Hi Mara, we need a soft, air-driven right hand for our small robot arm, so the partner labs can try grasping next to people. Make it four fingers and a thumb, about adult size: at most 220 mm from the bottom of its mount to the longest fingertip, 145 mm across with the thumb out, and under 300 g with wiring, because the arm can't carry much. It should hold 0.3 kg, say a mug or a tomato. Each digit gets its own air line, curls 120° at 120°/s, and gives 0.12 N m over the whole curl. Each one must also tell us how far it is bent, how hard it is blown up and whether its tip touches something, even under bright exhibition lights.

The arm and its controller are fixed. The arm ends in a flat face, 42 mm to the palm side of the hand's centreline, with two M4 holes 24 mm apart across it. The controller feeds air at 200 kPa, with a relief valve at 220, through five 3/32 in hoses. It also gives us 5 V, of which the hand may take 0.7 W. It wants 0 to 5 V signals, over two 12-way connectors of 1.25 mm pitch. Visitors should be able to see the wiring inside the hand, and we want to reach the plugs without tools.

We'll build five a year, and the first ones are already promised to people, so no waiting for tools. Aim for about $2,000 a hand. The maker is a small prototyping and casting workshop: two people, no budget for steel tooling, and not many hours for fiddly handwork.

## Design

**What the air has to do**

The payload weighs 0.3 × 9.81 = 2.9 N. Shared by four fingers on a 66 mm lever, that is 0.05 N m each, so the 0.12 N m rating governs the digit. If one straight finger catches the whole load near its tip, it sees 0.19 N m.

The length limit sets the layout. I allow 26 mm for plate and mount, 22 for the wrist, 59 for the hollow palm and 12 for the band that holds the finger roots. The middle finger then stands 80 mm free, for 199 mm overall. Index and ring stand 70 mm free, little finger and thumb 60.

A digit is a D, 18 mm wide and deep, with a flat palm face. Something must turn swelling into curling. Pleated bellows would do it, but I also want sensors running along the back, and pleats would cut across their path. Thread wound round a plain rubber finger works too, but it is handwork on 25 digits a year, and the pitch is only as good as the hand. I choose a sleeve of 0.3 mm nylon fabric, slit by laser every 3 mm. Its bands stop the digit swelling, the slits let the back lengthen, and an unslit strip 6 mm wide keeps the palm side's length.

The sleeve encloses about 200 mm², so 200 kPa pushes with 40 N. This acts 7.3 mm behind the strip: 0.29 N m. I estimate that the short digit's rubber and sensors take 0.16 N m of it at 120°, which leaves 0.13. That is only 0.01 over the rating, too little to count on untested. At the relief pressure each 3 mm of sleeve pulls 0.22 × 8.7 × 3 = 5.7 N on a heat-sealed lap of 2.4 × 6 mm. At 120° it is nearer 8 N; the seal is to be pull-tested. The strip carries 44 N on 1.8 mm², or 24 MPa.

**A chamber that won't tear**

The rubber keeps its volume and the sleeve keeps its section, so all the room for the curl comes from the air chamber. In a short digit at 120° the middle of the section lengthens by a factor of 1 + 7.3 × 2.09 / 39 = 1.39. A 4.5 mm chamber (16 mm²) grows to 200 − 184 / 1.39 = 68 mm², or 9.3 mm across. Its wall stretches 2.1-fold on average, in a silicone that bears about tenfold. A 2 mm chamber would stretch 4.3-fold. A wider one is kinder still, but its core must leave the mould through the 3.2 mm seat of the air tube. The 4.5 mm core stretches that seat by 41%; a 6 mm core would need 88%.

The tube is bonded over 21 mm and ends inside the sleeve's closed cuff, so the neck and root face see no air. At 220 kPa it is pushed out with only 1.8 N. A cable tie clamps the neck as well.

**Feeling with light**

A bend sensor in the back lies about 10.5 mm from the strip, so it stretches by 10.5 × 2.09 / 39 = 56%. That rules out film sensors. Liquid metal in a channel would stretch, but needs sealed wet contacts at every end. I use light: a clear rubber core, 1 mm square, in a light-tight silicone cladding, 3 mm square. Each guide is a U, with an infrared LED at one end and a photodiode at the other, both in the root where nothing bends.

There are three guides in each digit. The top one near the back reads bending. The middle one beside the chamber reads pressure. The bottom one runs in the palm corners, level with the strip, so a curl hardly stretches it; it turns up into the fingertip, where a rigid plate presses on its loop. Each diode lies 2 mm deep in its socket under black silicone, meant to keep out the exhibition lights and the neighbouring LEDs.

A guide takes three pours: channel, core, lid. Its groove opens straight to the back on both legs, so printed moulds release it. Steel tools for nine kinds of guide would sink the price aim at five hands a year.

The photodiodes' currents are tiny, so the amplifiers sit in the wrist, on a 47 mm board in a 48 mm bore, rather than at the far end of the arm. Fifteen LEDs at 20 mA each would draw 1.5 W. With each digit's three in series (3 × 1.3 = 3.9 V) five strings draw 0.1 A, and the whole hand 0.115 A, or 0.58 W. Strings at 25 mA would give more light, but take the hand to 0.74 W on a supply 5% high; 20 mA costs 20% of that light.

**Holding soft roots in a hard palm**

Clamping a rubber flange needs room that isn't there: at 19.5 mm pitch only about 1 mm of wall stands between sockets. So each root is bonded 12 mm deep, with silicone adhesive in a primed socket, and the sleeve's nylon back runs down at the surface to take the bond. At 0.12 N m the edge stress is 6 × 120 / (18 × 12²) = 0.28 MPa, and 0.74 MPa with a straight digit blocked at the relief pressure. Shallow grooves lock the adhesive. Its hold isn't shown, so a root is to be load-tested before release.

The palm is one resin print, standing on its wrist. It has four fanned sockets, a thumb socket leaned 46° and swung 28° toward the palm, and a hollow for wires; machining would need several pieces and joints. The back is a clear snap-in window, printed and polished, with a notch for a fingernail.

For the arm I could mill a flange. A laser-cut 6 mm acrylic plate, with a cemented ring that centres the wrist, and a length of 20 × 20 × 3 aluminium angle do the same without milling. With the hand level, payload and own weight put about 0.7 N m on the plate. Even if the two rims beside the cable opening (23 mm together) took all of it, they'd see 5 MPa.

Bought parts include the diodes, silicone hose, cable ties, barbed reducers, 12-way connectors, screws and brass inserts. The inserts are bonded in, since printed resin doesn't melt. Tubes leave on the little finger's side, ribbons on the thumb's.

**Building and mending it**

Each digit is finished on the bench. Guides first; then the fingertip is cast round the plate and the long guide's loop; then come the short guides and the sleeve, and the body is cast round everything. Tube, clamp and diodes follow, and the digit is tried under water at 220 kPa, held at 60° so that it can't overcurl. The five digits are bonded into the palm, the board goes in through the wrist, and the ribbons, each with a pull tab bonded to its plug, are plugged in through the window's opening. The wrist plate slides up the tubes. Window and bracket come last.

**Check against the brief**

- Length: met, 199 mm against 220. Width: met, about 129 mm over the thumb against 145.
- Mass: about 270 g against 300, an estimate to be weighed. The digits alone are 289 mm² × 400 mm × 1.07 g/cm³ = 124 g.
- Payload: met on torque, with 0.05 N m asked of each finger; a straight finger alone gives 0.29 N m against 0.19. Grip on a wet mug is to be tested.
- Torque: 0.13 N m left at 120° in the short digits, against 0.12. This rests on my estimate of the rubber, so it is to be tested, with the stop for the curl built in.
- Curl of 120°: missed, and the reach itself is to be tested. There is no mechanical stop; the controller must hold a digit to 80 kPa unless its top guide reads under 120°. But the controller is fixed and may not be able to, and at 200 kPa a free digit curls on past 120°. Before release each digit therefore needs a stop of its own at 120°, such as a cord that lies loose in its back until then and takes no torque from the curl; it costs handwork. Yet to be worked out are where the cord keeps its slack, 15.2 × 2.09 = 32 mm at the back's surface on a bending length of only 39 mm, and how its ends hold in the tip and the root.
- Speed: to be tested. A full curl takes 200 × 7.3 × 2.09 = 3 cm³ more air; in one second that is 4 m/s through the reducer's 1 mm bore, so the valves decide.
- Bend, pressure and touch signals, 0 to 5 V, under bright light: provided for, to be tested. Guides differ in loss, so each channel is set on test.
- Power: met, also on a supply 5% high: (5 × 0.020 + 0.015) × 5.25 = 0.60 W, against 0.7. That leaves room if the amplifiers draw more than the 15 mA I allow them.
- Arm face: met, 42 mm out, with two M4 holes 24 mm apart. Hoses: met, five 3/32 in barbs. Connectors: met, two of 12 ways at 1.25 mm.
- Visible wiring: met in the palm. Plugs reached without tools: the window opens with a fingernail, but the plugs stand 8 mm apart down in the wrist. At 3.2 mm thick they leave at most 4.8 mm between them, too little for a fingertip, so each has a pull tab of 0.2 mm nylon film, bonded along the plug's whole side (16.75 × 1.5 = 25 mm²), with a tongue 4 mm wide that reaches 5 mm up into the opening. Room for fingers and the hold of the bond are to be tested with the tabs on. The two plugs under the board come off through the wrist plate's opening.
- Cost: not costed, and to be summed against $2,000. Printed moulds, the laser-cut plate and stock angle serve it, and no steel tool is needed.
- Handwork: not shown to fit. A hand takes 15 × 3 + 5 × 2 = 55 pours and 30 potted diodes; the hours must be worked out before release.
- Next to people: not shown. A short digit presses near its tip with at most 0.32 / 0.046 = 7 N, but whether the controller vents the lines on a stop or power loss has to be asked.

The model doesn't have the digits' stops at 120° yet.

Two weak spots remain. A worn digit has to be cut out and a new one bonded in, and whether the labs can do that is to be asked. And the palm has walls under 1 mm: between the finger sockets at their floors, outside the little finger's socket at its mouth, and behind the grooves of the thumb's socket. Before release they must be worked out for a blocked digit, and thickened if weak.

design.py (build123d, millimetres) builds the pieces and their assembly, and ends with product, the parts list, where each made piece names the folder of its shop programs. Part 1 of 2:

FILE: design.py
"""Soft pneumatic right hand with stretchable optical waveguides.

Hand frame: z from the wrist's end face to the fingertips, the window toward -y, the thumb at -x.
The hand stands on its bracket, a quarter turn about z from that frame.
Digit frame: z along the air chamber from the root face, the flat palm face toward +y.
"""

import functools
import math

from build123d import *


# Digits
DIGIT_D = 18
DIGIT_R = DIGIT_D / 2
DIGIT_CORNER_R = 0.8
LENGTH = {"short": 72, "medium": 82, "long": 92}  # root face to tip
TIP_H = 13  # the solid fingertip, which doesn't inflate
TIP_R, TIP_SIDE_R = 8.8, 8.5
SPIGOT_L = 4  # under the fingertip: it holds the sleeve and the two short guides in the mould
SKIN = 0.6  # silicone over the tip plate
CHAMBER_D = 4.5  # wide enough that a full curl stretches its wall little, and narrow enough that its core strips out through the tube's seat
CHAMBER_END = 21  # under the tip, where it ends in a dome
CHAMBER_CONE = 3  # from the tube's seat to the chamber, inside the sleeve's cuff
NECK_D, NECK_L = 9, 9
LIMIT_KPA = 220  # the relief valve's; a grasp takes up to 200, and 80 only curls a free digit
TUBE_D, TUBE_BORE = 3, 1.5
TUBE_SEAT_L = 21  # the tube is pushed in to a mark, is bonded over this length and ends inside the sleeve's cuff, so neck and root face see no air
TUBE_BOND = 0.1  # silicone adhesive round the tube
TIE_W, TIE_T, TIE_Z, TIE_GROOVE, TIE_SQUEEZE = 2.5, 1, -5, 0.4, 1.2  # the neck's wall is squeezed by 24%
TIE_HEAD = (4.4, 4, 3.6)
STOP_SQUEEZE = 0.2  # of the tie that takes a pull on the tube to the wrist plate
CURL = 120  # degrees at the fingertip
CURL_AXIS_Y = 10

# Nylon sleeve, soaked with silicone: it lies at the surface round the back, and cuts the two palm corners to a flat strip, the neutral plane
FABRIC_T = 0.3
SLEEVE_SIDE, SLEEVE_CORNER_R, STRIP_Y = 1.3, 1.5, 6.6  # a flat strip and two slants in place of one arc, so that the lap lies flat
LAP_W = 6  # the unslit strip; each band laps over all of it and is heat-sealed on it: 5.7 N on 14 mm2 at the limit pressure
SLIT_W, SLIT_PITCH = 0.6, 3
SLIT_Z, SLIT_END = 16, 20  # from the root, from the tip
SIDE_SEAM_Y = 1.8  # a bead of the mould tucks the sleeve in up to here, and leaves a fine seam along each side
CUFF_Z = 9  # below its closed cuff the sleeve's back and strip run on to the root face, past the guides' widened ends

# Waveguides: the centre (x, y) of the right leg, the cladding's turn, and the width of its end
GUIDE_W, GUIDE_CORNER_R, CORE_W, LID_W = 3, 0.4, 1, 2
GUIDES = {"top": (4.3, -4.3, 45, 3.8), "middle": (6, 0.3, 0, 4), "bottom": (6.9, 6.9, 0, 4.2)}  # 0.5 or more off the sleeve
END_L, END_TAPER = 8, 0.5
LOOP_END = 15  # crown of the two short guides, under the tip
TOUCH_ANGLE, TOUCH_BEND_R, TOUCH_LOOP_R = 45, 4, 5  # the long guide turns up into the tip

#: T-1 (3 mm) package without a rim, leads 2.54 apart
DIODE_D, DIODE_L, SOCKET_D = 3, 5, 2.6
LEAD_W, LEAD_T, LEAD_L, LEAD_PITCH = 0.5, 0.4, 5, 2.54
POTTING_L = 2  # each diode lies this deep in the cladding, and black silicone shuts the socket behind it against light
SOCKET_L = POTTING_L + DIODE_L

# Tip plate
TIP_PLATE_T = 1
TIP_PLATE_ANGLES = (10, 80)
PAD_W = 2  # with the guide's width, the 2 x 3 pad
HOOK_T, HOOK_SQUEEZE = 1, 0.2  # the hook draws the pad this far into the cladding, so a touch has no dead travel

# Palm
WRIST_D, WRIST_H, WRIST_WALL = 54, 22, 3
BAND_W, BAND_D, BAND_H = 80, 22, 12
BAND_Z, BAND_Y, BAND_CORNER_R = 81, -10, 9
BAND_WALL, SIDE_WALL, PALM_WALL = 2, 1.5, 2.4
WRIST_ANGLES = (83, 98, 123)  # from the back: where the palm's back, corner and side faces end on the wrist
FINGER_PITCH, SPLAY = 19.5, 2.5
ROOT_BOND = 0.2  # silicone adhesive between a root's nylon and its primed socket: 0.3 MPa at the rated torque
KEY_DEPTH, KEY_W, KEY_H, KEY_Z = 0.4, 12, 2, (2, 7)  # grooves in each socket's back and palm side, which lock the adhesive
LEDGE_T, LEDGE_WALL = 1.5, 0.9  # the shoulder under each root
PASSAGE_D, PASSAGE_W, PASSAGE_STEP = 14, 15.6, 3  # through the shoulder, for the neck with its clamp and the diodes' leads
LEAD_IN = 0.3
THUMB_MOUTH, THUMB_WALL = (-41, 6.5, 52), 1.4
THUMB_LEAN, THUMB_SWING, THUMB_ROLL = 46, 28, 10
THUMB_FOOT, THUMB_FOOT_D = (-8, 3), 34  # where the thumb's socket runs out on the wrist
WINDOW_W, WINDOW_ANGLE, WINDOW_T = 61, 81, 1
WINDOW_LAP, WINDOW_GAP = 1.5, 0.25
WINDOW_FRAME = 1.5  # of whole wall beside the rebate, where the thumb's hollow passes it
NOTCH_W, NOTCH_H, NOTCH_LAND = 10, 1.2, 0.1  # for a fingernail: undercut, in the window's upper edge, with no ledge behind it
CATCH_W, CATCH_H, CATCH_LAND = 4, 5, 1  # four wedges behind the window's frame
UPPER_CATCH, LOWER_CATCH = (19, -8, 76.7, 11.5, 2.5), (6, -14.5, 25.3, 9.5, 1.5)  # the edge that a barb drops behind; length and rise of the ramp to it
SNAP_W, SNAP_T, SNAP_PLAY, SNAP_BARB = 4, 1, 0.1, 0.65  # the window's arms: 1.2% strain at most, also as it tilts out on its lower edge
SNAP_NOSE = 0.3
SNAP_IN_ANGLE = 30
UPPER_BARB = (60, 0.15)  # angle of its back, and how far that is drawn into the wedge: it pulls the window into its rebate, and cams out
LOWER_BARB = (90, -0.3)  # a square hook with play, which lifts off as the window tilts out

# Adapter and bracket
RING_D, RING_T, RING_PLAY = 62, 4, 0.6
PLATE_D, PLATE_T = 69, 6
OPENING_D, OPENING_Y, OPENING_CORNER_R = 46, 9, 3  # for the ribbons and their plugs
TUBE_HOLE_D, TUBE_HOLE_PITCH, TUBE_HOLE_Y = 3.4, 5, 14.5
TAB_W, TAB_Y0, TAB_Y1, TAB_CORNER_R = 76, 22, 42, 2
ANGLE_LEG, ANGLE_T = 20, 3
BRACKET_SCREW_X, BRACKET_SCREW_Y = 30, 31
ARM_HOLE_X, ARM_HOLE_Z = 12, 13
WRIST_SCREW_R, WRIST_SCREW_ANGLES = 23, (45, 135, 270)
BOSS_D, BOSS_H = 7, 8
LOBE_D = 10  # of the plate, under the back boss
M2, M3, M4 = 2, 3, 4
CLEARANCE = {M2: 2.2, M3: 3.4, M4: 4.5}
INSERT = {M2: (3, 4), M3: (4, 6)}  # across, long; knurled brass, bonded in because printed resin doesn't melt
INSERT_PLAY = 0.2  # they cure screwed to the plate and the board, which sets their places
CAP_HEAD = {M2: (3.8, 1.5), M3: (5.5, 2.5), M4: (7, 3)}  # ISO 4762: across, key
WASHER = {M3: (3.2, 7, 0.5), M4: (4.3, 9, 0.8)}  # ISO 7089
NUT_AF, NUT_H = 7, 5  # ISO 10511 M4

# Amplifier board in the wrist
BOARD_D, BOARD_T, BOARD_Z, BOARD_EDGE_Y = 47, 1.6, 9, 12
BOARD_SCREWS, NOTCH_D = [(side * x, y) for x, y in ((10, -17.5), (20.5, 1)) for side in (-1, 1)], 8
LUG_D, LUG_H = 6, 5
COLUMN_PITCH, COLUMN_Y = 8, 1.5
OUTLET_X, OUTLET_Y = 9.2, -11

# Connectors: Molex PicoBlade, 12 ways at 1.25 mm
WAYS, WAY_PITCH, PIN_HOLE_D = 12, 1.25, 0.5
HEADER, HEADER_OFFSET = (16.75, 3.2, 4.2), 0.45  # the housing's middle from the row of pins
PIN_W, PIN_L = 0.3, 2.3
HEADER_WALL, HEADER_FLOOR, MATED_H, PLUG_GRIP = 0.5, 1.2, 5.7, 0.04
PULL_T, PULL_W, PULL_L = 0.2, 4, 14  # a pull tab's film and tongue, which ends 5 mm up in the window's opening

# Harness and air lines
WIRE_D, SHRINK_D = 1, 1.5  # 28 AWG
RAINBOW = ["#6b3f23", "#d02a1e", "#f07818", "#f2d21c", "#2c8c46", "#2850b4", "#8a56b4", "#8e8e92", "#f0f0ec", "#1c1c1c"]
SHRINK_STATIONS = [(NECK_L + 1, 0.03, 0.01), (19, 0.15, 0.07)]  # depth under the root; lean inward and toward the palm, as shares of the finger's x
THUMB_STATIONS = [(NECK_L, 1, 0, 0.5), (16, 0.9, -2, 4)]  # depth under the root, how far the bundle is gathered, shift in x and y past the window's frame
RIBBON_STATIONS = [(44, 0.62, -13, 32), (29, 0.4, -6, 70)]  # height, share of the finger's x, y, turn
TRAIL_Z, TRAIL_X, TRAIL_END, RIBBON_Y = -15, 50, 85, 2  # ribbons and tubes run out under the wrist plate
UNION_D, UNION_FLANGE_T, UNION_L, UNION_BARB_L = 5, 2, 5, 3
UNION_BORE = 1  # the narrowest place of each air line
UNION_SMALL, UNION_LARGE = (1.6, 1.9), (2.4, 2.9)  # shank and barb, for 1/16 and 3/32 in hose

WINDOW_TOP = BAND_Z - LEAD_IN
LIFT = PLATE_T + ANGLE_LEG
HAND = Pos(0, 0, LIFT) * Rot(0, 0, 90)
UP = (Align.CENTER, Align.CENTER, Align.MIN)
DOWN = (Align.CENTER, Align.CENTER, Align.MAX)


def finger_seat(place):
    return Pos((place - 1.5) * FINGER_PITCH, BAND_Y, BAND_Z + BAND_H / 2) * Rot(0, (place - 1) * SPLAY, 0) * Pos(0, 0, -BAND_H / 2)


THUMB_SEAT = Pos(THUMB_MOUTH) * Rot(0, 0, -THUMB_SWING) * Rot(0, -THUMB_LEAN, 0) * Rot(0, 0, -THUMB_ROLL) * Pos(0, 0, -BAND_H)
SEAT = {"thumb": THUMB_SEAT, "index": finger_seat(0), "middle": finger_seat(1), "ring": finger_seat(2), "little": finger_seat(3)}
SIZE = {"thumb": "short", "index": "medium", "middle": "long", "ring": "medium", "little": "short"}
DIGITS = list(SEAT)


def polar(radius, angle, centre=(0, 0)):
    return (centre[0] + radius * math.cos(math.radians(angle)), centre[1] + radius * math.sin(math.radians(angle)))


def digit_section(grow=0.0):
    """The D: round back, flat palm face."""
    r = DIGIT_R + grow
    with BuildSketch() as section:
        with BuildLine():
            ThreePointArc((-r, 0), (0, -r), (r, 0))
            Polyline((r, 0), (r, r), (-r, r), (-r, 0))
        make_face()
        fillet(section.vertices().group_by(Axis.Y)[-1], DIGIT_CORNER_R)
    return section.sketch


# ---------------------------------------------------------------- waveguides


def guide_section(kind, z, width, corner_r=0.0, rise=0.0):
    """A square on the right leg, shifted by rise toward the channel's open side.

    Only the cladding's rounded outside takes the guide's turn: core and trough lie level and open straight to the back on both legs"""
    x, y, turn, _ = GUIDES[kind]
    with BuildSketch(Plane.XY.offset(z)) as square:
        with Locations((x, y - rise)):
            RectangleRounded(width, width, corner_r, rotation=turn) if corner_r else Rectangle(width, width)
    return square.sketch


def touch_plane(y, z):
    """The plane of the long guide's loop, after a bend that starts at (y, z); its normal points at the tip plate."""
    return Plane(Pos(0, y - TOUCH_BEND_R, z) * Rot(TOUCH_ANGLE, 0, 0) * Pos(0, TOUCH_BEND_R, 0) * Rot(-90, 0, 0) * Rot(0, 0, 180))


@functools.cache
def guide_strand(kind, size, width, corner_r=0.0, rise=0.0, start=0.0):
    """A square section, run along a guide's U."""
    x, y, turn, _ = GUIDES[kind]
    half = GUIDE_W / 2 * (math.cos(math.radians(turn)) + math.sin(math.radians(turn)))
    top = LENGTH[size] - (TIP_H if kind == "bottom" else LOOP_END + x + half)
    section = guide_section(kind, top, width, corner_r, rise).face()
    with BuildPart() as strand:
        extrude(section, amount=top - start, dir=(0, 0, -1))
        if kind == "bottom":
            bend, plane = Axis((0, y - TOUCH_BEND_R, top), (1, 0, 0)), touch_plane(y, top)
            corner = Axis(plane.origin + Vector(x - TOUCH_LOOP_R, 0, 0), -plane.z_dir)
            revolve(section, bend, TOUCH_ANGLE)
            revolve(section.rotate(bend, TOUCH_ANGLE), corner, 90)
            extrude(section.rotate(bend, TOUCH_ANGLE).rotate(corner, 90), amount=x - TOUCH_LOOP_R, dir=(-1, 0, 0))
        else:
            revolve(section, Axis((0, y, top), (0, -1, 0)), 90)
        mirror(about=Plane.YZ)
    return strand.part


@functools.cache
def guide_outline(kind, size):
    """A whole guide, with its two widened ends."""
    *_, end_w = GUIDES[kind]
    with BuildPart() as outline:
        extrude(guide_section(kind, 0, end_w, DIGIT_CORNER_R), amount=END_L)
        loft([guide_section(kind, END_L, end_w, DIGIT_CORNER_R), guide_section(kind, END_L + END_TAPER, GUIDE_W, GUIDE_CORNER_R)], ruled=True)
        mirror(about=Plane.YZ)
        add(guide_strand(kind, size, GUIDE_W, GUIDE_CORNER_R, start=END_L + END_TAPER))
    return outline.part


def guide_ends(kind):
    x, y, *_ = GUIDES[kind]
    return [(-x, y), (x, y)]


def guide_trough(kind, size):
    """The room over the core, between the channel's lips."""
    return guide_strand(kind, size, LID_W, rise=(CORE_W + LID_W) / 2)


@functools.cache
def channel(kind, size):
    """First pour: light-tight rubber with a stepped groove, and a diode socket in each widened end."""
    with BuildPart() as part:
        add(guide_outline(kind, size))
        add(guide_trough(kind, size), mode=Mode.SUBTRACT)
        add(core(kind, size), mode=Mode.SUBTRACT)
        with Locations(*guide_ends(kind)):
            Cylinder(SOCKET_D / 2, SOCKET_L, align=UP, mode=Mode.SUBTRACT)
    return part.part


@functools.cache
def core(kind, size):
    """Second pour: clear rubber in the channel's groove, from one socket's floor to the other's."""
    with BuildPart() as part:
        add(guide_strand(kind, size, CORE_W, start=SOCKET_L))
    return part.part


@functools.cache
def lid(kind, size):
    """Third pour: the channel's rubber, over the core."""
    with BuildPart() as part:
        add(guide_outline(kind, size))
        add(guide_trough(kind, size), mode=Mode.INTERSECT)
        with Locations(*guide_ends(kind)):
            Cylinder(SOCKET_D / 2, SOCKET_L, align=UP, mode=Mode.SUBTRACT)
    return part.part


# ---------------------------------------------------------------- sleeve, body, tip


def sleeve_half(inset, y):
    """The right half of what the sleeve encloses, at an inset from its outer face and with its strip at y."""
    r, slant = DIGIT_R - inset, DIGIT_R + SLEEVE_SIDE - inset * math.sqrt(2)
    with BuildSketch() as half:
        with BuildLine():
            CenterArc((0, 0), r, -90, 90)
            FilletPolyline((r, 0), (r, slant - r), (slant - y, y), (0, y), radius=SLEEVE_CORNER_R - inset)
            Line((0, y), (0, -r))
        make_face()
    return half.sketch


def sleeve_outline(inset):
    """The sleeve's outside (inset 0) or its room (inset FABRIC_T). The right side laps over the left one."""
    with BuildSketch() as outline:
        add(sleeve_half(inset, STRIP_Y - FABRIC_T - inset))
        mirror(about=Plane.YZ, mode=Mode.REPLACE)
        add(sleeve_half(inset, STRIP_Y - inset))
        with Locations((0, STRIP_Y - FABRIC_T)):
            Rectangle(LAP_W, 2 * FABRIC_T, mode=Mode.SUBTRACT if inset else Mode.ADD)
    return outline.sketch


def slit_heights(size):
    return list(range(SLIT_Z, LENGTH[size] - SLIT_END + 1, SLIT_PITCH))


@functools.cache
def sleeve(size):
    """One piece of cloth. Each band leaves the strip on the left, runs round the finger, and laps back over the strip from the right."""
    with BuildPart() as part:
        with BuildSketch():
            add(sleeve_outline(0))
            add(sleeve_outline(FABRIC_T), mode=Mode.SUBTRACT)
        extrude(amount=LENGTH[size] - TIP_H)
        with BuildSketch(*[Plane.XY.offset(z) for z in slit_heights(size)]):
            Circle(DIGIT_D)
            Rectangle(LAP_W, STRIP_Y - FABRIC_T, align=(Align.CENTER, Align.MIN), mode=Mode.SUBTRACT)
        extrude(amount=SLIT_W / 2, both=True, mode=Mode.SUBTRACT)
        with BuildSketch():
            Rectangle(2 * DIGIT_D, DIGIT_R, align=(Align.CENTER, Align.MIN))
            Rectangle(LAP_W, DIGIT_R, align=(Align.CENTER, Align.MIN), mode=Mode.SUBTRACT)
        extrude(amount=CUFF_Z, mode=Mode.SUBTRACT)
    return part.part


def air_way(size):
    """The tube's seat, a cone, and the air chamber with its domed end."""
    seat_r, seat_end, r, end = TUBE_D / 2 + TUBE_BOND, TUBE_SEAT_L - NECK_L, CHAMBER_D / 2, LENGTH[size] - CHAMBER_END
    with BuildPart() as way:
        with BuildSketch(Plane.XZ):
            with BuildLine():
                wall = Polyline((0, end), (0, -NECK_L), (seat_r, -NECK_L), (seat_r, seat_end), (r, seat_end + CHAMBER_CONE), (r, end - r))
                TangentArc(wall @ 1, wall @ 0, tangent=(0, 1))
            make_face()
        revolve(axis=Axis.Z)
    return way.part


def body_outline(size):
    with BuildPart() as outline:
        extrude(digit_section(), amount=LENGTH[size] - TIP_H)
        with BuildSketch(Plane.XY.offset(CUFF_Z)):
            Rectangle(2 * DIGIT_D, SIDE_SEAM_Y, align=(Align.CENTER, Align.MIN))
            add(sleeve_outline(0), mode=Mode.SUBTRACT)
        extrude(amount=LENGTH[size], mode=Mode.SUBTRACT)
        Cylinder(NECK_D / 2, NECK_L, align=DOWN)
        with BuildSketch(Plane.XY.offset(TIE_Z)):
            Circle(NECK_D)
            Circle(NECK_D / 2 - TIE_GROOVE, mode=Mode.SUBTRACT)
        extrude(amount=TIE_W / 2, both=True, mode=Mode.SUBTRACT)
    return outline.part


@functools.cache
def finger_body(size):
    """One casting of soft silicone round the sleeve and the three guides."""
    with BuildPart() as part:
        add(body_outline(size))
        add(air_way(size), mode=Mode.SUBTRACT)
        extrude(Pos(0, 0, LENGTH[size] - TIP_H) * sleeve_outline(FABRIC_T), amount=SPIGOT_L, dir=(0, 0, -1), mode=Mode.SUBTRACT)
        for kind in GUIDES:
            add(guide_outline(kind, size), mode=Mode.SUBTRACT)
        add(sleeve(size), mode=Mode.SUBTRACT)
    return part.part


def tip_outline():
    """Round as seen from the back, and rounded on the palm side only as seen from the side."""
    with BuildPart() as outline:
        with BuildSketch(Plane.XZ) as front:
            Rectangle(DIGIT_D, TIP_H, align=(Align.CENTER, Align.MIN))
            fillet(front.vertices().group_by(Axis.Y)[-1], TIP_R)
        extrude(amount=DIGIT_D, both=True)
        with BuildSketch(Plane.YZ) as side:
            with Locations((DIGIT_R, 0)):
                Rectangle(2 * DIGIT_D, TIP_H, align=(Align.MAX, Align.MIN))
            fillet(side.vertices().group_by(Axis.Y)[-1].sort_by(Axis.X)[-1], TIP_SIDE_R)
        extrude(amount=DIGIT_D, both=True, mode=Mode.INTERSECT)
        extrude(digit_section(), amount=TIP_H, mode=Mode.INTERSECT)
    return outline.part


@functools.cache
def make_tip_plate():
    """A curved plate under the skin; its pad bears on the long guide's loop, and a hook holds it there while the tip is cast."""
    radius, centre = DIGIT_R - SKIN, Vector(0, 0, TIP_H - DIGIT_R)
    start, end = TIP_PLATE_ANGLES
    loop = touch_plane(GUIDES["bottom"][1], 0)
    crossing = Plane(loop.from_local_coords((0, TOUCH_LOOP_R, 0)), x_dir=loop.y_dir, z_dir=(-1, 0, 0))
    half, pad = GUIDE_W / 2, GUIDE_W / 2 - HOOK_SQUEEZE
    top = radius - TIP_PLATE_T / 2 - (crossing.origin - centre).dot(loop.z_dir)
    with BuildPart() as part:
        with BuildSketch(Plane.YZ):
            with BuildLine():
                outer = CenterArc((0, centre.Z), radius, start, end - start)
                inner = CenterArc((0, centre.Z), radius - TIP_PLATE_T, start, end - start)
                Line(outer @ 0, inner @ 0)
                Line(outer @ 1, inner @ 1)
            make_face()
        extrude(amount=DIGIT_R, both=True)
        with BuildSketch(Plane.XZ):
            with Locations((0, centre.Z)):
                Circle(TIP_SIDE_R - TIP_PLATE_T / 4)
        extrude(amount=DIGIT_D, both=True, mode=Mode.INTERSECT)
        with BuildSketch(crossing):
            Polygon((-half, pad), (half, pad), (half, -half), (half - HOOK_T, -half), (half - HOOK_T, -half - HOOK_T), (half + HOOK_T, -half - HOOK_T),
                    (half + HOOK_T, top), (-half, top), align=None)
        extrude(amount=PAD_W / 2, both=True)
    return part.part


def spigot():
    """Fills the sleeve's end, and has a nest in which the loop of each short guide is bonded."""
    with BuildPart() as plug:
        extrude(sleeve_outline(FABRIC_T), amount=SPIGOT_L, dir=(0, 0, -1))
        for kind in ("top", "middle"):
            add(Pos(0, 0, TIP_H - LENGTH["short"]) * guide_outline(kind, "short"), mode=Mode.SUBTRACT)
    return plug.part


@functools.cache
def make_fingertip():
    """A first pour of its own, on the long guide's loop and the tip plate"""
    with BuildPart() as part:
        add(tip_outline())
        add(spigot())
        add(Pos(0, 0, TIP_H - LENGTH["short"]) * guide_outline("bottom", "short"), mode=Mode.SUBTRACT)
        add(make_tip_plate(), mode=Mode.SUBTRACT)
    return part.part


# ---------------------------------------------------------------- palm and window


def wrist_wire(inset):
    r, angles = WRIST_D / 2 - inset, [-90 + side * a for side in (-1, 1) for a in WRIST_ANGLES[::side]]
    spans = zip(angles, [*angles[1:], angles[0] + 360])
    return Wire([Edge.make_three_point_arc(*[(*polar(r, a), WRIST_H) for a in (start, (start + end) / 2, end)]) for start, end in spans])


def band_wire(inset):
    x, back, front, r = BAND_W / 2 - min(inset, SIDE_WALL), BAND_Y - BAND_D / 2 + inset, BAND_Y + BAND_D / 2 - inset, BAND_CORNER_R - inset
    at = lambda *points: [(*p, BAND_Z) for p in points]
    return Wire([
        Edge.make_line(*at((-x, front), (-x, back + r))),
        Edge.make_three_point_arc(*at(*[polar(r, a, (r - x, back + r)) for a in (180, 225, 270)])),
        Edge.make_line(*at((r - x, back), (x - r, back))),
        Edge.make_three_point_arc(*at(*[polar(r, a, (x - r, back + r)) for a in (270, 315, 360)])),
        Edge.make_line(*at((x, back + r), (x, front))),
        Edge.make_line(*at((x, front), (-x, front)))])


def palm_loft(wrist_inset, band_inset):
    return Solid.make_loft([wrist_wire(wrist_inset), band_wire(band_inset)], ruled=True)


def thumb_loft(inset):
    """From the base of the thumb's collar down to the wrist."""
    r, turn = DIGIT_R + THUMB_WALL - inset, -THUMB_SWING - THUMB_ROLL
    corners = [(r, 0, 0), (r, r, 0), (-r, r, 0), (-r, 0, 0)]
    collar = Wire([Edge.make_three_point_arc(corners[3], (0, -r, 0), corners[0]), *[Edge.make_line(a, b) for a, b in zip(corners, corners[1:])]])
    angles = [180, 360, 405, 495, 540]
    foot = Wire([Edge.make_three_point_arc(*[(*polar(THUMB_FOOT_D / 2 - 2 * inset, a + turn, THUMB_FOOT), WRIST_H - 1) for a in (start, (start + end) / 2, end)])
                 for start, end in zip(angles, angles[1:])])
    return Solid.make_loft([foot, collar.moved(THUMB_SEAT)], ruled=True)


def window_wedge(inset):
    """The room that the window takes of the palm's back; its edges stand square to the wall."""
    x, angle, far = WINDOW_W / 2 - inset, WINDOW_ANGLE - math.degrees(inset / (WRIST_D / 2)), WRIST_D
    back = BAND_Y - BAND_D / 2
    low = [polar(WRIST_D / 3, -90 - angle), polar(WRIST_D * 2 / 3, -90 - angle), (-x, -far), (x, -far), polar(WRIST_D * 2 / 3, -90 + angle), polar(WRIST_D / 3, -90 + angle)]
    high = [(-x, back + BAND_CORNER_R), (-x, back - BAND_CORNER_R), (-x, -far), (x, -far), (x, back - BAND_CORNER_R), (x, back + BAND_CORNER_R)]
    return Solid.make_loft([Wire.make_polygon([(*p, WRIST_H + LEAD_IN + inset) for p in low]), Wire.make_polygon([(*p, WINDOW_TOP - inset) for p in high])], ruled=True)


# Each catch's frame (+y into the palm, +z into the wedge), its ramp's length and rise, and its barb
CATCHES = [(Pos(side * x, y, z) * Rot(0, turn, 0), length, rise, barb)
           for (x, y, z, length, rise), turn, barb in ((UPPER_CATCH, 0, UPPER_BARB), (LOWER_CATCH, 180, LOWER_BARB)) for side in (-1, 1)]


def catch_wedge(length, rise):
    """Its ramp leads an arm in from the frame's edge, and lets it rise as the window tilts out."""
    with BuildPart() as wedge:
        with BuildSketch(Plane.YZ):
            Polygon((0, 0), (0, CATCH_H), (-length, CATCH_H), (-length, rise), (-CATCH_LAND, 0), align=None)
        extrude(amount=CATCH_W / 2, both=True)
    return wedge.part


def snap_arm(length, out_angle, draw):
    """Runs along a wedge, and ends in a barb with a pointed nose."""
    run = lambda rise, angle: rise / math.tan(math.radians(angle))
    crest, root, back = run(SNAP_BARB, out_angle), -2 * length, -SNAP_PLAY - SNAP_T
    nose = crest + run(SNAP_BARB - back - SNAP_NOSE, SNAP_IN_ANGLE)
    with BuildPart() as arm:
        with BuildSketch(Plane.YZ.shift_origin((0, -draw, 0))):
            Polygon((root, back), (nose, back), (nose, back + SNAP_NOSE), (crest, SNAP_BARB), (-run(SNAP_PLAY, out_angle), -SNAP_PLAY), (root, -SNAP_PLAY), align=None)
        extrude(amount=SNAP_W / 2, both=True)
    return arm.part


@functools.cache
def make_window():
    """Snaps into its rebate; a nail in its notch tilts it out, for the plugs."""
    with BuildPart() as part:
        add(palm_loft(0, 0))
        add(window_wedge(WINDOW_GAP), mode=Mode.INTERSECT)
        add(palm_loft(WINDOW_T, WINDOW_T), mode=Mode.SUBTRACT)
        for catch, length, _, barb in CATCHES:
            add(catch * snap_arm(length, *barb) & palm_loft(WINDOW_T / 2, WINDOW_T / 2))
        with BuildSketch(Plane.YZ.shift_origin((0, BAND_Y - BAND_D / 2, WINDOW_TOP - WINDOW_GAP - NOTCH_H))):
            Polygon((-WINDOW_T, 0), (NOTCH_LAND, 0), (NOTCH_LAND + WINDOW_T, -WINDOW_T), (NOTCH_LAND + WINDOW_T, 2 * NOTCH_H), (-WINDOW_T, 2 * NOTCH_H), align=None)
        extrude(amount=NOTCH_W / 2, both=True, mode=Mode.SUBTRACT)
    return part.part


WRIST_SCREWS = [polar(WRIST_SCREW_R, a) for a in WRIST_SCREW_ANGLES]
BRACKET_SCREWS = [(-BRACKET_SCREW_X, BRACKET_SCREW_Y), (BRACKET_SCREW_X, BRACKET_SCREW_Y)]
TUBE_HOLE = {d: ((k - 2) * TUBE_HOLE_PITCH, TUBE_HOLE_Y) for k, d in enumerate(DIGITS)}
LUG_Z = BOARD_Z + BOARD_T


@functools.cache
def make_palm():
    """Wrist, hollow palm, finger band and thumb socket in one piece."""
    with BuildPart() as part:
        Cylinder(WRIST_D / 2, WRIST_H, align=UP)
        chamfer(part.edges().sort_by(Axis.Z)[0], LEAD_IN)
        add(palm_loft(0, 0))
        extrude(Face(band_wire(0)), amount=BAND_H, dir=(0, 0, 1))
        add(thumb_loft(0))
        # the room for wires and tubes
        add(palm_loft(PALM_WALL, BAND_WALL), mode=Mode.SUBTRACT)
        Cylinder(WRIST_D / 2 - WRIST_WALL, WRIST_H, align=UP, mode=Mode.SUBTRACT)
        add(thumb_loft(THUMB_WALL) - window_wedge(-WINDOW_FRAME), mode=Mode.SUBTRACT)
        # the thumb's collar, whole on the side that stands in that room too
        with BuildSketch(Plane(THUMB_SEAT)):
            Circle(DIGIT_R + THUMB_WALL)
            Rectangle(DIGIT_D + 2 * THUMB_WALL, DIGIT_R + THUMB_WALL, align=(Align.CENTER, Align.MIN))
        extrude(amount=BAND_H)
        # a shoulder round the back and sides of each socket
        for seat in SEAT.values():
            extrude(seat * digit_section(LEDGE_WALL), amount=LEDGE_T, both=True)
        # the window's rebate and opening, room for a nail behind its notch, and the catches
        add(window_wedge(0) - palm_loft(WINDOW_T, WINDOW_T), mode=Mode.SUBTRACT)
        add(window_wedge(WINDOW_LAP), mode=Mode.SUBTRACT)
        with Locations((0, BAND_Y - BAND_D / 2, WINDOW_TOP)):
            Box(NOTCH_W + 2 * WINDOW_LAP, 3 * BAND_WALL, 2 * WINDOW_LAP, align=DOWN, mode=Mode.SUBTRACT)
        for catch, length, rise, _ in CATCHES:
            add(catch * catch_wedge(length, rise))
        # five sockets, each with a lead-in, grooves for the adhesive, and a passage through its shoulder
        with BuildSketch(mode=Mode.PRIVATE) as passage:
            Circle(PASSAGE_D / 2)
            Rectangle(PASSAGE_D, PASSAGE_STEP, align=(Align.CENTER, Align.MIN))
            with Locations((0, PASSAGE_STEP)):
                Rectangle(PASSAGE_W, DIGIT_R + ROOT_BOND - PASSAGE_STEP, align=(Align.CENTER, Align.MIN))
        with BuildSketch(mode=Mode.PRIVATE) as key:
            add(digit_section(ROOT_BOND + KEY_DEPTH))
            Rectangle(KEY_W, 2 * DIGIT_D, mode=Mode.INTERSECT)
        socket, mouth = digit_section(ROOT_BOND), digit_section(ROOT_BOND + LEAD_IN)
        for seat in SEAT.values():
            extrude(seat * socket, amount=BAND_H - 1, mode=Mode.SUBTRACT)
            loft([seat * Pos(0, 0, BAND_H - 1) * socket, seat * Pos(0, 0, BAND_H + 1) * mouth], ruled=True, mode=Mode.SUBTRACT)
            for z in KEY_Z:
                extrude(seat * Pos(0, 0, z) * key.sketch, amount=KEY_H, mode=Mode.SUBTRACT)
            extrude(seat * passage.sketch, amount=-LEDGE_T, mode=Mode.SUBTRACT)
        # bosses for the wrist plate and lugs for the board
        with Locations(*WRIST_SCREWS):
            Cylinder(BOSS_D / 2, BOSS_H, align=UP)
        with BuildSketch(Plane.XY.offset(LUG_Z)):
            for x, y in BOARD_SCREWS:
                angle = math.degrees(math.atan2(y, x))
                with Locations(Pos(x, y) * Rot(0, 0, angle) * Pos(WRIST_WALL / 3, 0)):
                    SlotCenterToCenter(2 * WRIST_WALL / 3, LUG_D)
        extrude(amount=LUG_H)
        for d, places, z, height in ((M3, WRIST_SCREWS, 0, BOSS_H), (M2, BOARD_SCREWS, LUG_Z, LUG_H)):
            with Locations(*[(x, y, z) for x, y in places]):
                Cylinder((INSERT[d][0] + INSERT_PLAY) / 2, INSERT[d][1], align=UP, mode=Mode.SUBTRACT)
                Cylinder(CLEARANCE[d] / 2, height, align=UP, mode=Mode.SUBTRACT)
    return part.part


# ---------------------------------------------------------------- adapter, bracket, board


@functools.cache
def make_wrist_ring():
    """Cemented to the wrist plate; it centres the wrist."""
    with BuildPart() as part:
        with BuildSketch():
            Circle(RING_D / 2)
            Circle((WRIST_D + RING_PLAY) / 2, mode=Mode.SUBTRACT)
        extrude(amount=RING_T)
    return part.part


def plate_outline():
    with BuildSketch() as opening:
        Circle(OPENING_D / 2)
        with Locations((0, OPENING_Y)):
            Rectangle(OPENING_D, OPENING_D, align=(Align.CENTER, Align.MIN), mode=Mode.SUBTRACT)
        with Locations(*WRIST_SCREWS):
            Circle(LOBE_D / 2, mode=Mode.SUBTRACT)
        fillet(opening.vertices().filter_by(lambda corner: abs(corner.Y) > 1), OPENING_CORNER_R)
    with BuildSketch() as outline:
        Circle(PLATE_D / 2)
        with Locations((0, (TAB_Y0 + TAB_Y1) / 2)):
            Rectangle(TAB_W, TAB_Y1 - TAB_Y0)
        fillet(outline.vertices().filter_by_position(Axis.Y, TAB_Y0 - 1, TAB_Y1 + 1), TAB_CORNER_R)
        add(opening.sketch, mode=Mode.SUBTRACT)
    return outline.sketch


@functools.cache
def make_wrist_plate():
    with BuildPart() as part:
        extrude(plate_outline(), amount=PLATE_T)
        with Locations(*WRIST_SCREWS):
            Hole(CLEARANCE[M3] / 2)
        with Locations(*BRACKET_SCREWS):
            Hole(CLEARANCE[M4] / 2)
        with Locations(*TUBE_HOLE.values()):
            Hole(TUBE_HOLE_D / 2)
    return part.part


@functools.cache
def make_bracket():
    """Stock angle 20 x 20 x 3, its corner on the x axis; the arm holds the hanging leg."""
    with BuildPart() as part:
        with BuildSketch(Plane.YZ):
            Rectangle(ANGLE_LEG, ANGLE_T, align=Align.MAX)
            Rectangle(ANGLE_T, ANGLE_LEG, align=Align.MAX)
        extrude(amount=TAB_W / 2, both=True)
        with Locations(*[(x, y - TAB_Y1) for x, y in BRACKET_SCREWS]):
            Hole(CLEARANCE[M4] / 2)
        with Locations(*[Pos(side * ARM_HOLE_X, 0, -ARM_HOLE_Z) * Rot(-90, 0, 0) for side in (-1, 1)]):
            Hole(CLEARANCE[M4] / 2)
    return part.part


# Way 1 of a digit's plug lies toward the palm on the thumb's side of the hand, toward the window on the other.
TWIST = {"thumb": -1, "index": -1, "middle": -1, "ring": 1, "little": 1}
COLUMN = {d: Pos((k - 2) * COLUMN_PITCH, COLUMN_Y, BOARD_T) * Rot(0, 0, 90 * TWIST[d]) for k, d in enumerate(DIGITS)}
OUTLET = {side: Pos(side * OUTLET_X, OUTLET_Y, 0) * Rot(180, 0, 0) for side in (-1, 1)}
HEADERS = [*COLUMN.values(), *OUTLET.values()]
# On the side of each plug that its wires lean away from, with the tongue at the window's end
PULL_TAB = {d: Pos((k - 2) * COLUMN_PITCH - TWIST[d] * HEADER_OFFSET + HEADER[1] / 2, COLUMN_Y - HEADER[0] / 2, BOARD_T + HEADER[2]) for k, d in enumerate(DIGITS)}
WAY_X = [(way - (WAYS - 1) / 2) * WAY_PITCH for way in range(WAYS)]
BOARD = Pos(0, 0, BOARD_Z)


def board_outline():
    with BuildSketch() as outline:
        Circle(BOARD_D / 2)
        with Locations(*WRIST_SCREWS):
            Circle(NOTCH_D / 2, mode=Mode.SUBTRACT)
        with Locations((0, BOARD_EDGE_Y)):
            Rectangle(BOARD_D, BOARD_D, align=(Align.CENTER, Align.MIN), mode=Mode.SUBTRACT)
    return outline.sketch


@functools.cache
def make_amplifier_board():
    """Five current sources for the LEDs and fifteen current-to-voltage amplifiers; its straight edge lets it out past the air tubes"""
    with BuildPart() as part:
        extrude(board_outline(), amount=BOARD_T)
        with Locations(*BOARD_SCREWS):
            Hole(CLEARANCE[M2] / 2)
        with Locations(*[(header * Pos(x, 0, 0)).position for header in HEADERS for x in WAY_X]):
            Hole(PIN_HOLE_D / 2)
    return part.part


@functools.cache
def make_pull_tab():
    """Nylon film, bonded along the side of a plug in the wrist; fingers pull its tongue."""
    with BuildPart() as part:
        Box(PULL_T, HEADER[0], MATED_H - HEADER[2], align=(Align.MIN, Align.MIN, Align.MIN))
        Box(PULL_T, PULL_W, PULL_L, align=(Align.MIN, Align.MIN, Align.MIN))
    return part.part


# ---------------------------------------------------------------- bought parts


@functools.cache
def make_diode():
    """An LED or a photodiode, with clipped leads."""
    with BuildPart() as part:
        Cylinder(DIODE_D / 2, DIODE_L - DIODE_D / 2, align=UP)
        with Locations((0, 0, DIODE_L - DIODE_D / 2)):
            Sphere(DIODE_D / 2, arc_size1=0, align=UP)
        with GridLocations(0, LEAD_PITCH, 1, 2):
            Box(LEAD_W, LEAD_T, LEAD_L, align=DOWN)
    return part.part


@functools.cache
def make_potting():
    with BuildPart() as part:
        Cylinder(SOCKET_D / 2, POTTING_L, align=DOWN)
        add(make_diode(), mode=Mode.SUBTRACT)
    return part.part


def cable_tie(inner_d):
    """A 2.5 mm tie, drawn tight and trimmed."""
    with BuildPart() as part:
        Cylinder(inner_d / 2 + TIE_T, TIE_W)
        with Locations((0, (inner_d + TIE_T) / 2, 0)):
            Box(*TIE_HEAD, align=(Align.CENTER, Align.MIN, Align.CENTER))
        Hole(inner_d / 2)
    return part.part


@functools.cache
def make_inlet_clamp():
    return cable_tie(NECK_D - 2 * TIE_GROOVE - TIE_SQUEEZE)


@functools.cache
def make_tube_stop():
    return cable_tie(TUBE_D - STOP_SQUEEZE)


def plug_nose(grow):
    """The plug's section, with the rib that keys it."""
    with BuildSketch(Plane((0, HEADER_OFFSET, HEADER_FLOOR))) as nose:
        Rectangle(HEADER[0] - 2 * HEADER_WALL + grow, HEADER[1] - 2 * HEADER_WALL + grow)
        with Locations((WAY_X[1], 0)):
            Rectangle(WAY_PITCH, HEADER[1] / 2, align=(Align.CENTER, Align.MIN))
    return nose.sketch


@functools.cache
def make_header():
    with BuildPart() as part:
        with Locations((0, HEADER_OFFSET)):
            Box(*HEADER, align=UP)
        extrude(plug_nose(0), amount=HEADER[2], mode=Mode.SUBTRACT)
        with Locations(*[(x, 0) for x in WAY_X]):
            Box(PIN_W, PIN_W, PIN_L, align=DOWN)
    return part.part


@functools.cache
def make_plug():
    with BuildPart() as part:
        extrude(plug_nose(PLUG_GRIP), amount=HEADER[2] - HEADER_FLOOR)
        with Locations((0, HEADER_OFFSET, HEADER[2])):
            Box(HEADER[0], HEADER[1], MATED_H - HEADER[2], align=UP)
    return part.part


@functools.cache
def make_union():
    """Barbed reducer from a digit's tube to the valve's line."""
    def stem(shank, barb, foot, way):
        neck, end = foot + way * (UNION_L - UNION_BARB_L), foot + way * UNION_L
        return [(UNION_D / 2, foot), (shank / 2, foot), (shank / 2, neck), (barb / 2, neck), (shank / 2 - 0.1, end), (UNION_BORE / 2, end)]

    with BuildPart() as part:
        with BuildSketch(Plane.XZ):
            Polygon(*stem(*UNION_SMALL, 0, -1)[::-1], *stem(*UNION_LARGE, UNION_FLANGE_T, 1), align=None)
        revolve(axis=Axis.Z)
    return part.part


@functools.cache
def make_cap_screw(d, length):
    head, key = CAP_HEAD[d]
    with BuildPart() as part:
        Cylinder(head / 2, d, align=UP)
        Cylinder(d / 2, length, align=DOWN)
        ends = part.edges().filter_by(GeomType.CIRCLE).sort_by(Axis.Z)
        chamfer([ends[0], ends[-1]], d / 10)
        with BuildSketch(Plane.XY.offset(d)):
            RegularPolygon(key / 2, 6, major_radius=False)
        extrude(amount=-0.55 * d, mode=Mode.SUBTRACT)
    return part.part


@functools.cache
def make_washer(d):
    bore, outside, thickness = WASHER[d]
    with BuildPart() as part:
        Cylinder(outside / 2, thickness, align=UP)
        Hole(bore / 2)
    return part.part


@functools.cache
def make_insert(d):
    with BuildPart() as part:
        Cylinder(INSERT[d][0] / 2, INSERT[d][1], align=DOWN)
        Hole(d / 2)
    return part.part


@functools.cache
def make_lock_nut():
    with BuildPart() as part:
        with BuildSketch():
            RegularPolygon(NUT_AF / 2, 6, major_radius=False)
        extrude(amount=0.7 * NUT_H)
        Cylinder(NUT_AF / 2 - 0.1, NUT_H, align=UP)
        Hole(M4 / 2)
    return part.part


# ---------------------------------------------------------------- air tubes and harness

DOWNWARD, OUTWARD = Vector(0, 0, -1), Vector(1, 0, 0)


def spot(place, x=0, y=0, z=0):
    return (place * Pos(x, y, z)).position


def heading(place, way):
    return spot(place, *way) - place.position


def tube_end(digit):
    """Where a tube ends on the bench, pointing away from the hand."""
    lane = DIGITS.index(digit)
    return Plane((TRAIL_END, TUBE_HOLE_Y + (lane - 4) * (UNION_D + 1), UNION_D / 2 - LIFT), z_dir=OUTWARD).location


@functools.cache
def air_tube(digit):
    """From the digit's neck along the palm's wall, past the board, through the wrist plate, and out on the little finger's side."""
    seat, (x, y), lane = SEAT[digit], TUBE_HOLE[digit], DIGITS.index(digit)
    start, neck, end = spot(seat, z=TUBE_SEAT_L - NECK_L), spot(seat, z=-NECK_L), tube_end(digit).position
    above, below = Vector(x, y, LUG_Z + 1), Vector(x, y, -PLATE_T)
    level = Vector(x + 14, y + (lane - 4) * (TUBE_D + LEAD_IN), TRAIL_Z)
    trail, barb = Vector(TRAIL_X, level.Y, TRAIL_Z), end - OUTWARD * UNION_L
    with BuildPart() as part:
        with BuildLine() as path:
            Line(start, neck)
            if digit == "thumb":
                Spline(neck, spot(seat, -1, 4, -2 * NECK_L), above, tangents=(neck - start, DOWNWARD))
            else:
                Spline(neck, (0.65 * neck.X, BAND_Y + 10, 48), above, tangents=(neck - start, DOWNWARD))
            Line(above, below)
            Spline(below, level, tangents=(DOWNWARD, OUTWARD))
            Line(level, trail)
            Spline(trail, barb, tangents=(OUTWARD, OUTWARD))
            Line(barb, end)
        with BuildSketch(Plane(start, z_dir=neck - start)):
            Circle(TUBE_D / 2)
            Circle(TUBE_BORE / 2, mode=Mode.SUBTRACT)
        sweep(path=path.wire())
    return part.part


def diode_place(kind, side):
    """In the digit's frame: LEDs on the right, their leads along the neck's round."""
    x, y, turn, _ = GUIDES[kind]
    return Pos(side * x, y, POTTING_L) * Rot(0, 0, -side * turn)


# The twelve leads of a digit in the ribbon's order: from the left palm corner round the back to the right one
LEADS = [spot(diode_place(kind, side), y=way * side * LEAD_PITCH / 2) for side in (-1, 1) for kind in list(GUIDES)[::side] for way in (-1, 1)]


def wire(way, points, headings):
    """One conductor of a rainbow ribbon."""
    through = [["palm", spot(HAND, *p), heading(HAND, h).normalized()] for p, h in zip(points, headings)]
    return {"d": WIRE_D, "finish": f"{RAINBOW[way % len(RAINBOW)]} plastic", "through": through}


def digit_wire(digit, way):
    seat, lead, across = SEAT[digit], LEADS[way], WAY_X[way]
    points, x = [spot(seat, lead.X, lead.Y, lead.Z - LEAD_L)], seat.position.X
    if digit == "thumb":
        points += [spot(seat, lead.X * gather + aside, lead.Y * gather + forward, -depth) for depth, gather, aside, forward in THUMB_STATIONS]
    else:
        points += [spot(seat, lead.X - inward * x, lead.Y + forward * abs(x), -depth) for depth, inward, forward in SHRINK_STATIONS]
        points += [spot(Pos(share * x + 1, y + abs(x) / 8, z) * Rot(0, 0, turn * TWIST[digit]), across) for z, share, y, turn in RIBBON_STATIONS]
    points.append(spot(BOARD * COLUMN[digit], across, 0, MATED_H))
    between = [(c - b).normalized() + (b - a).normalized() for a, b, c in zip(points, points[1:], points[2:])]
    whole, sleeved = wire(way, points, [heading(seat, DOWNWARD), *between, DOWNWARD]), len(SHRINK_STATIONS)
    return [{"d": SHRINK_D, "finish": "black rubber", "through": whole["through"][:sleeved + 1]}, whole | {"through": whole["through"][sleeved:]}]


def ribbon_end(side):
    """The far plug of an outgoing ribbon, lying on the bench."""
    lane = RIBBON_Y - side * (HEADER[0] + 1) / 2
    return Plane((-TRAIL_END - MATED_H, lane, HEADER[1] / 2 + side * HEADER_OFFSET - LIFT), x_dir=(0, -side, 0), z_dir=OUTWARD).location


def outlet_wire(side, way):
    """One conductor from the board, down through the wrist plate and out on the thumb's side."""
    start, end = spot(BOARD * OUTLET[side], WAY_X[way], 0, MATED_H), spot(ribbon_end(side), WAY_X[way], 0, MATED_H)
    level = Vector(start.X - 13, end.Y + OUTLET_Y - RIBBON_Y + 3, TRAIL_Z)
    points = [start, Vector(start.X, start.Y, -3), level, Vector(-TRAIL_X, end.Y, TRAIL_Z), end]
    return wire(way, points, [DOWNWARD, DOWNWARD, Vector(-2, 1, 0), -OUTWARD, -OUTWARD])


# ---------------------------------------------------------------- the pieces that come in three lengths


def make_short_finger_body():
    return finger_body("short")


def make_short_sleeve():
    return sleeve("short")


def make_short_top_channel():
    return channel("top", "short")


def make_short_top_core():
    return core("top", "short")


def make_short_top_lid():
    return lid("top", "short")


def make_short_middle_channel():
    return channel("middle", "short")


def make_short_middle_core():
    return core("middle", "short")


def make_short_middle_lid():
    return lid("middle", "short")


def make_short_bottom_channel():
    return channel("bottom", "short")


def make_short_bottom_core():
    return core("bottom", "short")


def make_short_bottom_lid():
    return lid("bottom", "short")


def make_medium_finger_body():
    return finger_body("medium")


def make_medium_sleeve():
    return sleeve("medium")


def make_medium_top_channel():
    return channel("top", "medium")


def make_medium_top_core():
    return core("top", "medium")

def make_medium_top_lid():
    return lid("top", "medium")


def make_medium_middle_channel():
    return channel("middle", "medium")


def make_medium_middle_core():
    return core("middle", "medium")


def make_medium_middle_lid():
    return lid("middle", "medium")


def make_medium_bottom_channel():
    return channel("bottom", "medium")


def make_medium_bottom_core():
    return core("bottom", "medium")


def make_medium_bottom_lid():
    return lid("bottom", "medium")


def make_long_finger_body():
    return finger_body("long")


def make_long_sleeve():
    return sleeve("long")


def make_long_top_channel():
    return channel("top", "long")


def make_long_top_core():
    return core("top", "long")


def make_long_top_lid():
    return lid("top", "long")


def make_long_middle_channel():
    return channel("middle", "long")


def make_long_middle_core():
    return core("middle", "long")


def make_long_middle_lid():
    return lid("middle", "long")


def make_long_bottom_channel():
    return channel("bottom", "long")


def make_long_bottom_core():
    return core("bottom", "long")


def make_long_bottom_lid():
    return lid("bottom", "long")


if __name__ == "__main__":
    seats = {d: HAND * SEAT[d] for d in DIGITS}
    tips = {d: seats[d] * Pos(0, 0, LENGTH[SIZE[d]] - TIP_H) for d in DIGITS}
    short, medium, long = ([seats[d] for d in DIGITS if SIZE[d] == size] for size in LENGTH)
    plate, board, flip = HAND * Pos(0, 0, -PLATE_T), HAND * BOARD, Rot(180, 0, 0)
    assembly = Compound(children=[
        HAND * make_palm(),  # Palm-1
        HAND * make_window(),  # Window-1
        HAND * make_wrist_ring(),  # Wrist ring-1
        plate * make_wrist_plate(),  # Wrist plate-1
        plate * Pos(0, TAB_Y1, 0) * make_bracket(),  # Bracket-1
        *[seat * make_short_finger_body() for seat in short],  # Short finger body
        *[seat * make_short_sleeve() for seat in short],  # Short nylon sleeve
        *[seat * make_short_top_channel() for seat in short],  # Short top waveguide channel
        *[seat * make_short_top_core() for seat in short],  # Short top waveguide core
        *[seat * make_short_top_lid() for seat in short],  # Short top waveguide lid
        *[seat * make_short_middle_channel() for seat in short],  # Short middle waveguide channel
        *[seat * make_short_middle_core() for seat in short],  # Short middle waveguide core
        *[seat * make_short_middle_lid() for seat in short],  # Short middle waveguide lid
        *[seat * make_short_bottom_channel() for seat in short],  # Short bottom waveguide channel
        *[seat * make_short_bottom_core() for seat in short],  # Short bottom waveguide core
        *[seat * make_short_bottom_lid() for seat in short],  # Short bottom waveguide lid
        *[seat * make_medium_finger_body() for seat in medium],  # Medium finger body
        *[seat * make_medium_sleeve() for seat in medium],  # Medium nylon sleeve
        *[seat * make_medium_top_channel() for seat in medium],  # Medium top waveguide channel
        *[seat * make_medium_top_core() for seat in medium],  # Medium top waveguide core
        *[seat * make_medium_top_lid() for seat in medium],  # Medium top waveguide lid
        *[seat * make_medium_middle_channel() for seat in medium],  # Medium middle waveguide channel
        *[seat * make_medium_middle_core() for seat in medium],  # Medium middle waveguide core
        *[seat * make_medium_middle_lid() for seat in medium],  # Medium middle waveguide lid
        *[seat * make_medium_bottom_channel() for seat in medium],  # Medium bottom waveguide channel
        *[seat * make_medium_bottom_core() for seat in medium],  # Medium bottom waveguide core
        *[seat * make_medium_bottom_lid() for seat in medium],  # Medium bottom waveguide lid
        *[seat * make_long_finger_body() for seat in long],  # Long finger body
        *[seat * make_long_sleeve() for seat in long],  # Long nylon sleeve
        *[seat * make_long_top_channel() for seat in long],  # Long top waveguide channel
        *[seat * make_long_top_core() for seat in long],  # Long top waveguide core
        *[seat * make_long_top_lid() for seat in long],  # Long top waveguide lid
        *[seat * make_long_middle_channel() for seat in long],  # Long middle waveguide channel
        *[seat * make_long_middle_core() for seat in long],  # Long middle waveguide core
        *[seat * make_long_middle_lid() for seat in long],  # Long middle waveguide lid
        *[seat * make_long_bottom_channel() for seat in long],  # Long bottom waveguide channel
        *[seat * make_long_bottom_core() for seat in long],  # Long bottom waveguide core
        *[seat * make_long_bottom_lid() for seat in long],  # Long bottom waveguide lid
        *[tip * make_fingertip() for tip in tips.values()],  # Fingertip
        *[tip * make_tip_plate() for tip in tips.values()],  # Tip plate
        *[seats[d] * diode_place(kind, 1) * make_diode() for d in DIGITS for kind in GUIDES],  # LED
        *[seats[d] * diode_place(kind, -1) * make_diode() for d in DIGITS for kind in GUIDES],  # Photodiode
        *[seats[d] * diode_place(kind, side) * make_potting() for d in DIGITS for kind in GUIDES for side in (1, -1)],  # Diode potting
        *[seats[d] * Pos(0, 0, TIE_Z) * make_inlet_clamp() for d in DIGITS],  # Inlet clamp
        *[HAND * Pos(*TUBE_HOLE[d], TIE_HEAD[2] / 2) * make_tube_stop() for d in DIGITS],  # Tube stop
        HAND * air_tube("thumb"),  # Thumb air tube-1
        HAND * air_tube("index"),  # Index air tube-1
        HAND * air_tube("middle"),  # Middle air tube-1
        HAND * air_tube("ring"),  # Ring air tube-1
        HAND * air_tube("little"),  # Little air tube-1
        *[HAND * tube_end(d) * make_union() for d in DIGITS],  # Tube union
        board * make_amplifier_board(),  # Amplifier board-1
        *[board * header * make_header() for header in HEADERS],  # Header
        *[board * header * make_plug() for header in HEADERS],  # Ribbon plug
        *[HAND * ribbon_end(side) * make_plug() for side in OUTLET],  # Ribbon plug
        *[board * PULL_TAB[d] * make_pull_tab() for d in DIGITS],  # Pull tab
        *[HAND * Pos(*at, LUG_Z) * flip * make_insert(M2) for at in BOARD_SCREWS],  # Board insert
        *[HAND * Pos(at) * flip * make_insert(M3) for at in WRIST_SCREWS],  # Wrist insert
        *[board * Pos(at) * flip * make_cap_screw(M2, 6) for at in BOARD_SCREWS],  # Board screw
        *[plate * Pos(at) * flip * make_washer(M3) for at in WRIST_SCREWS],  # Wrist washer
        *[plate * Pos(*at, -WASHER[M3][2]) * flip * make_cap_screw(M3, 12) for at in WRIST_SCREWS],  # Wrist screw
        *[HAND * Pos(at) * make_washer(M4) for at in BRACKET_SCREWS],  # Bracket washer
        *[HAND * Pos(*at, WASHER[M4][2]) * make_cap_screw(M4, 16) for at in BRACKET_SCREWS],  # Bracket screw
        *[plate * Pos(*at, -ANGLE_T) * flip * make_lock_nut() for at in BRACKET_SCREWS],  # Bracket nut
    ])

    def made(name, material, finish, **words):
        return {name: {"folder": name.lower().replace(" waveguide", "").replace(" ", "_"), "material": material, "finish": finish, **words}}

    def own(digit, name):
        """A digit's copy of a piece that comes in three lengths."""
        size = SIZE[digit]
        return f"{size.capitalize()} {name}-{[d for d in DIGITS if SIZE[d] == size].index(digit) + 1}"

    def copies(name, count):
        return [f"{name}-{k + 1}" for k in range(count)]

    def put(names, way, travel):
        return {"put": names, "from": way, "travel": travel}

    SILICONE = "clear #f3dcd6 silicone"
    pieces = {
        **made("Palm", "resin", "#969cc4 plastic"),
        **made("Window", "resin", "clear"),
        **made("Wrist ring", "acrylic", "clear"),
        **made("Wrist plate", "acrylic", "clear"),
        **made("Bracket", "aluminium 6063-T6", "aluminium"),
        **made("Fingertip", "silicone", "#ecdcd8 rubber"),
        **made("Tip plate", "resin", "#969cc4 plastic"),
        **made("Amplifier board", "FR4", "green plastic"),
        **made("Pull tab", "PA6", "#d02a1e plastic", flexible=True),
        "LED": {"bought": "infrared LED 3 mm 875 nm 1.3 V 0.03 W", "finish": "#b42828 plastic", "grams": 0.1},
        "Photodiode": {"bought": "PIN photodiode 3 mm, bend and touch sensor", "finish": "#d8c840 plastic", "grams": 0.1},
        "Diode potting": {"bought": "black silicone potting compound, carbon filled, opaque to infrared", "material": "silicone", "finish": "black rubber"},
        "Tube stop": {"bought": "nylon cable tie 2.5 mm, strain relief", "material": "PA6", "finish": "white plastic", "grams": 0.1},
        "Inlet clamp": {"bought": "nylon cable tie 2.5 mm, hose clamp", "material": "PA6", "finish": "white plastic", "flexible": True, "grams": 0.1},
        **{f"{d.capitalize()} air tube": {"bought": "silicone air hose 3 x 1.5 mm, Shore A 70, 3 bar", "material": "silicone", "finish": "#7c94dc rubber", "flexible": True, "tube": TUBE_D} for d in DIGITS},
        "Tube union": {"bought": "barbed reducing hose connector 1/16 to 3/32 in", "material": "PP", "finish": "white plastic", "grams": 0.1},
        "Header": {"bought": "PicoBlade 53047-1210 header, 12 ways, 1 A", "material": "PA6", "finish": "#ece6d2 plastic", "grams": 0.3},
        "Ribbon plug": {"bought": "PicoBlade 51021-1200 plug, 12 ways, 1 A", "material": "PA6", "finish": "#ece6d2 plastic", "grams": 0.3},
        "Board insert": {"bought": "INSERT M2x4"},
        "Wrist insert": {"bought": "INSERT M3x6"},
        "Board screw": {"bought": "ISO4762 M2x6"},
        "Wrist washer": {"bought": "ISO7089 M3"},
        "Wrist screw": {"bought": "ISO4762 M3x12"},
        "Bracket washer": {"bought": "ISO7089 M4"},
        "Bracket screw": {"bought": "ISO4762 M4x16", "finish": "blackened steel"},
        "Bracket nut": {"bought": "ISO10511 M4"},
    }
    for size in map(str.capitalize, LENGTH):
        pieces |= made(f"{size} finger body", "silicone", SILICONE, flexible=True)  # Shore 00-30; no thin spring, it bends because it is soft
        pieces |= made(f"{size} nylon sleeve", "fabric", "#e9c9c1 fabric")
        for kind in GUIDES:
            for pour in ("channel", "lid"):
                pieces |= made(f"{size} {kind} waveguide {pour}", "silicone", "#dc7466 rubber")  # the cladding: filled, light-tight, index 1.389
            pieces |= made(f"{size} {kind} waveguide core", "rubber", "clear")

    bodies = {"palm": ["Palm-1"]}
    joins = [["Window-1", "Palm-1", "snap"], ["Wrist ring-1", "Wrist plate-1", "glue"]]
    inserts = copies("Board insert", len(BOARD_SCREWS)) + copies("Wrist insert", 3)
    joins += [[insert, "Palm-1", "glue"] for insert in inserts]
    joins += [[header, "Amplifier board-1", "solder"] for header in copies("Header", len(HEADERS))]
    # The plugs have a friction lock and pull off by hand
    joins += [[plug, header, "press"] for plug, header in zip(copies("Ribbon plug", len(HEADERS)), copies("Header", len(HEADERS)))]
    joins += [[tab, plug, "glue"] for tab, plug in zip(copies("Pull tab", len(DIGITS)), copies("Ribbon plug", len(DIGITS)))]
    joints, couples, slings, drives, flows, casting, seating = [], [], [], [], [], [], []
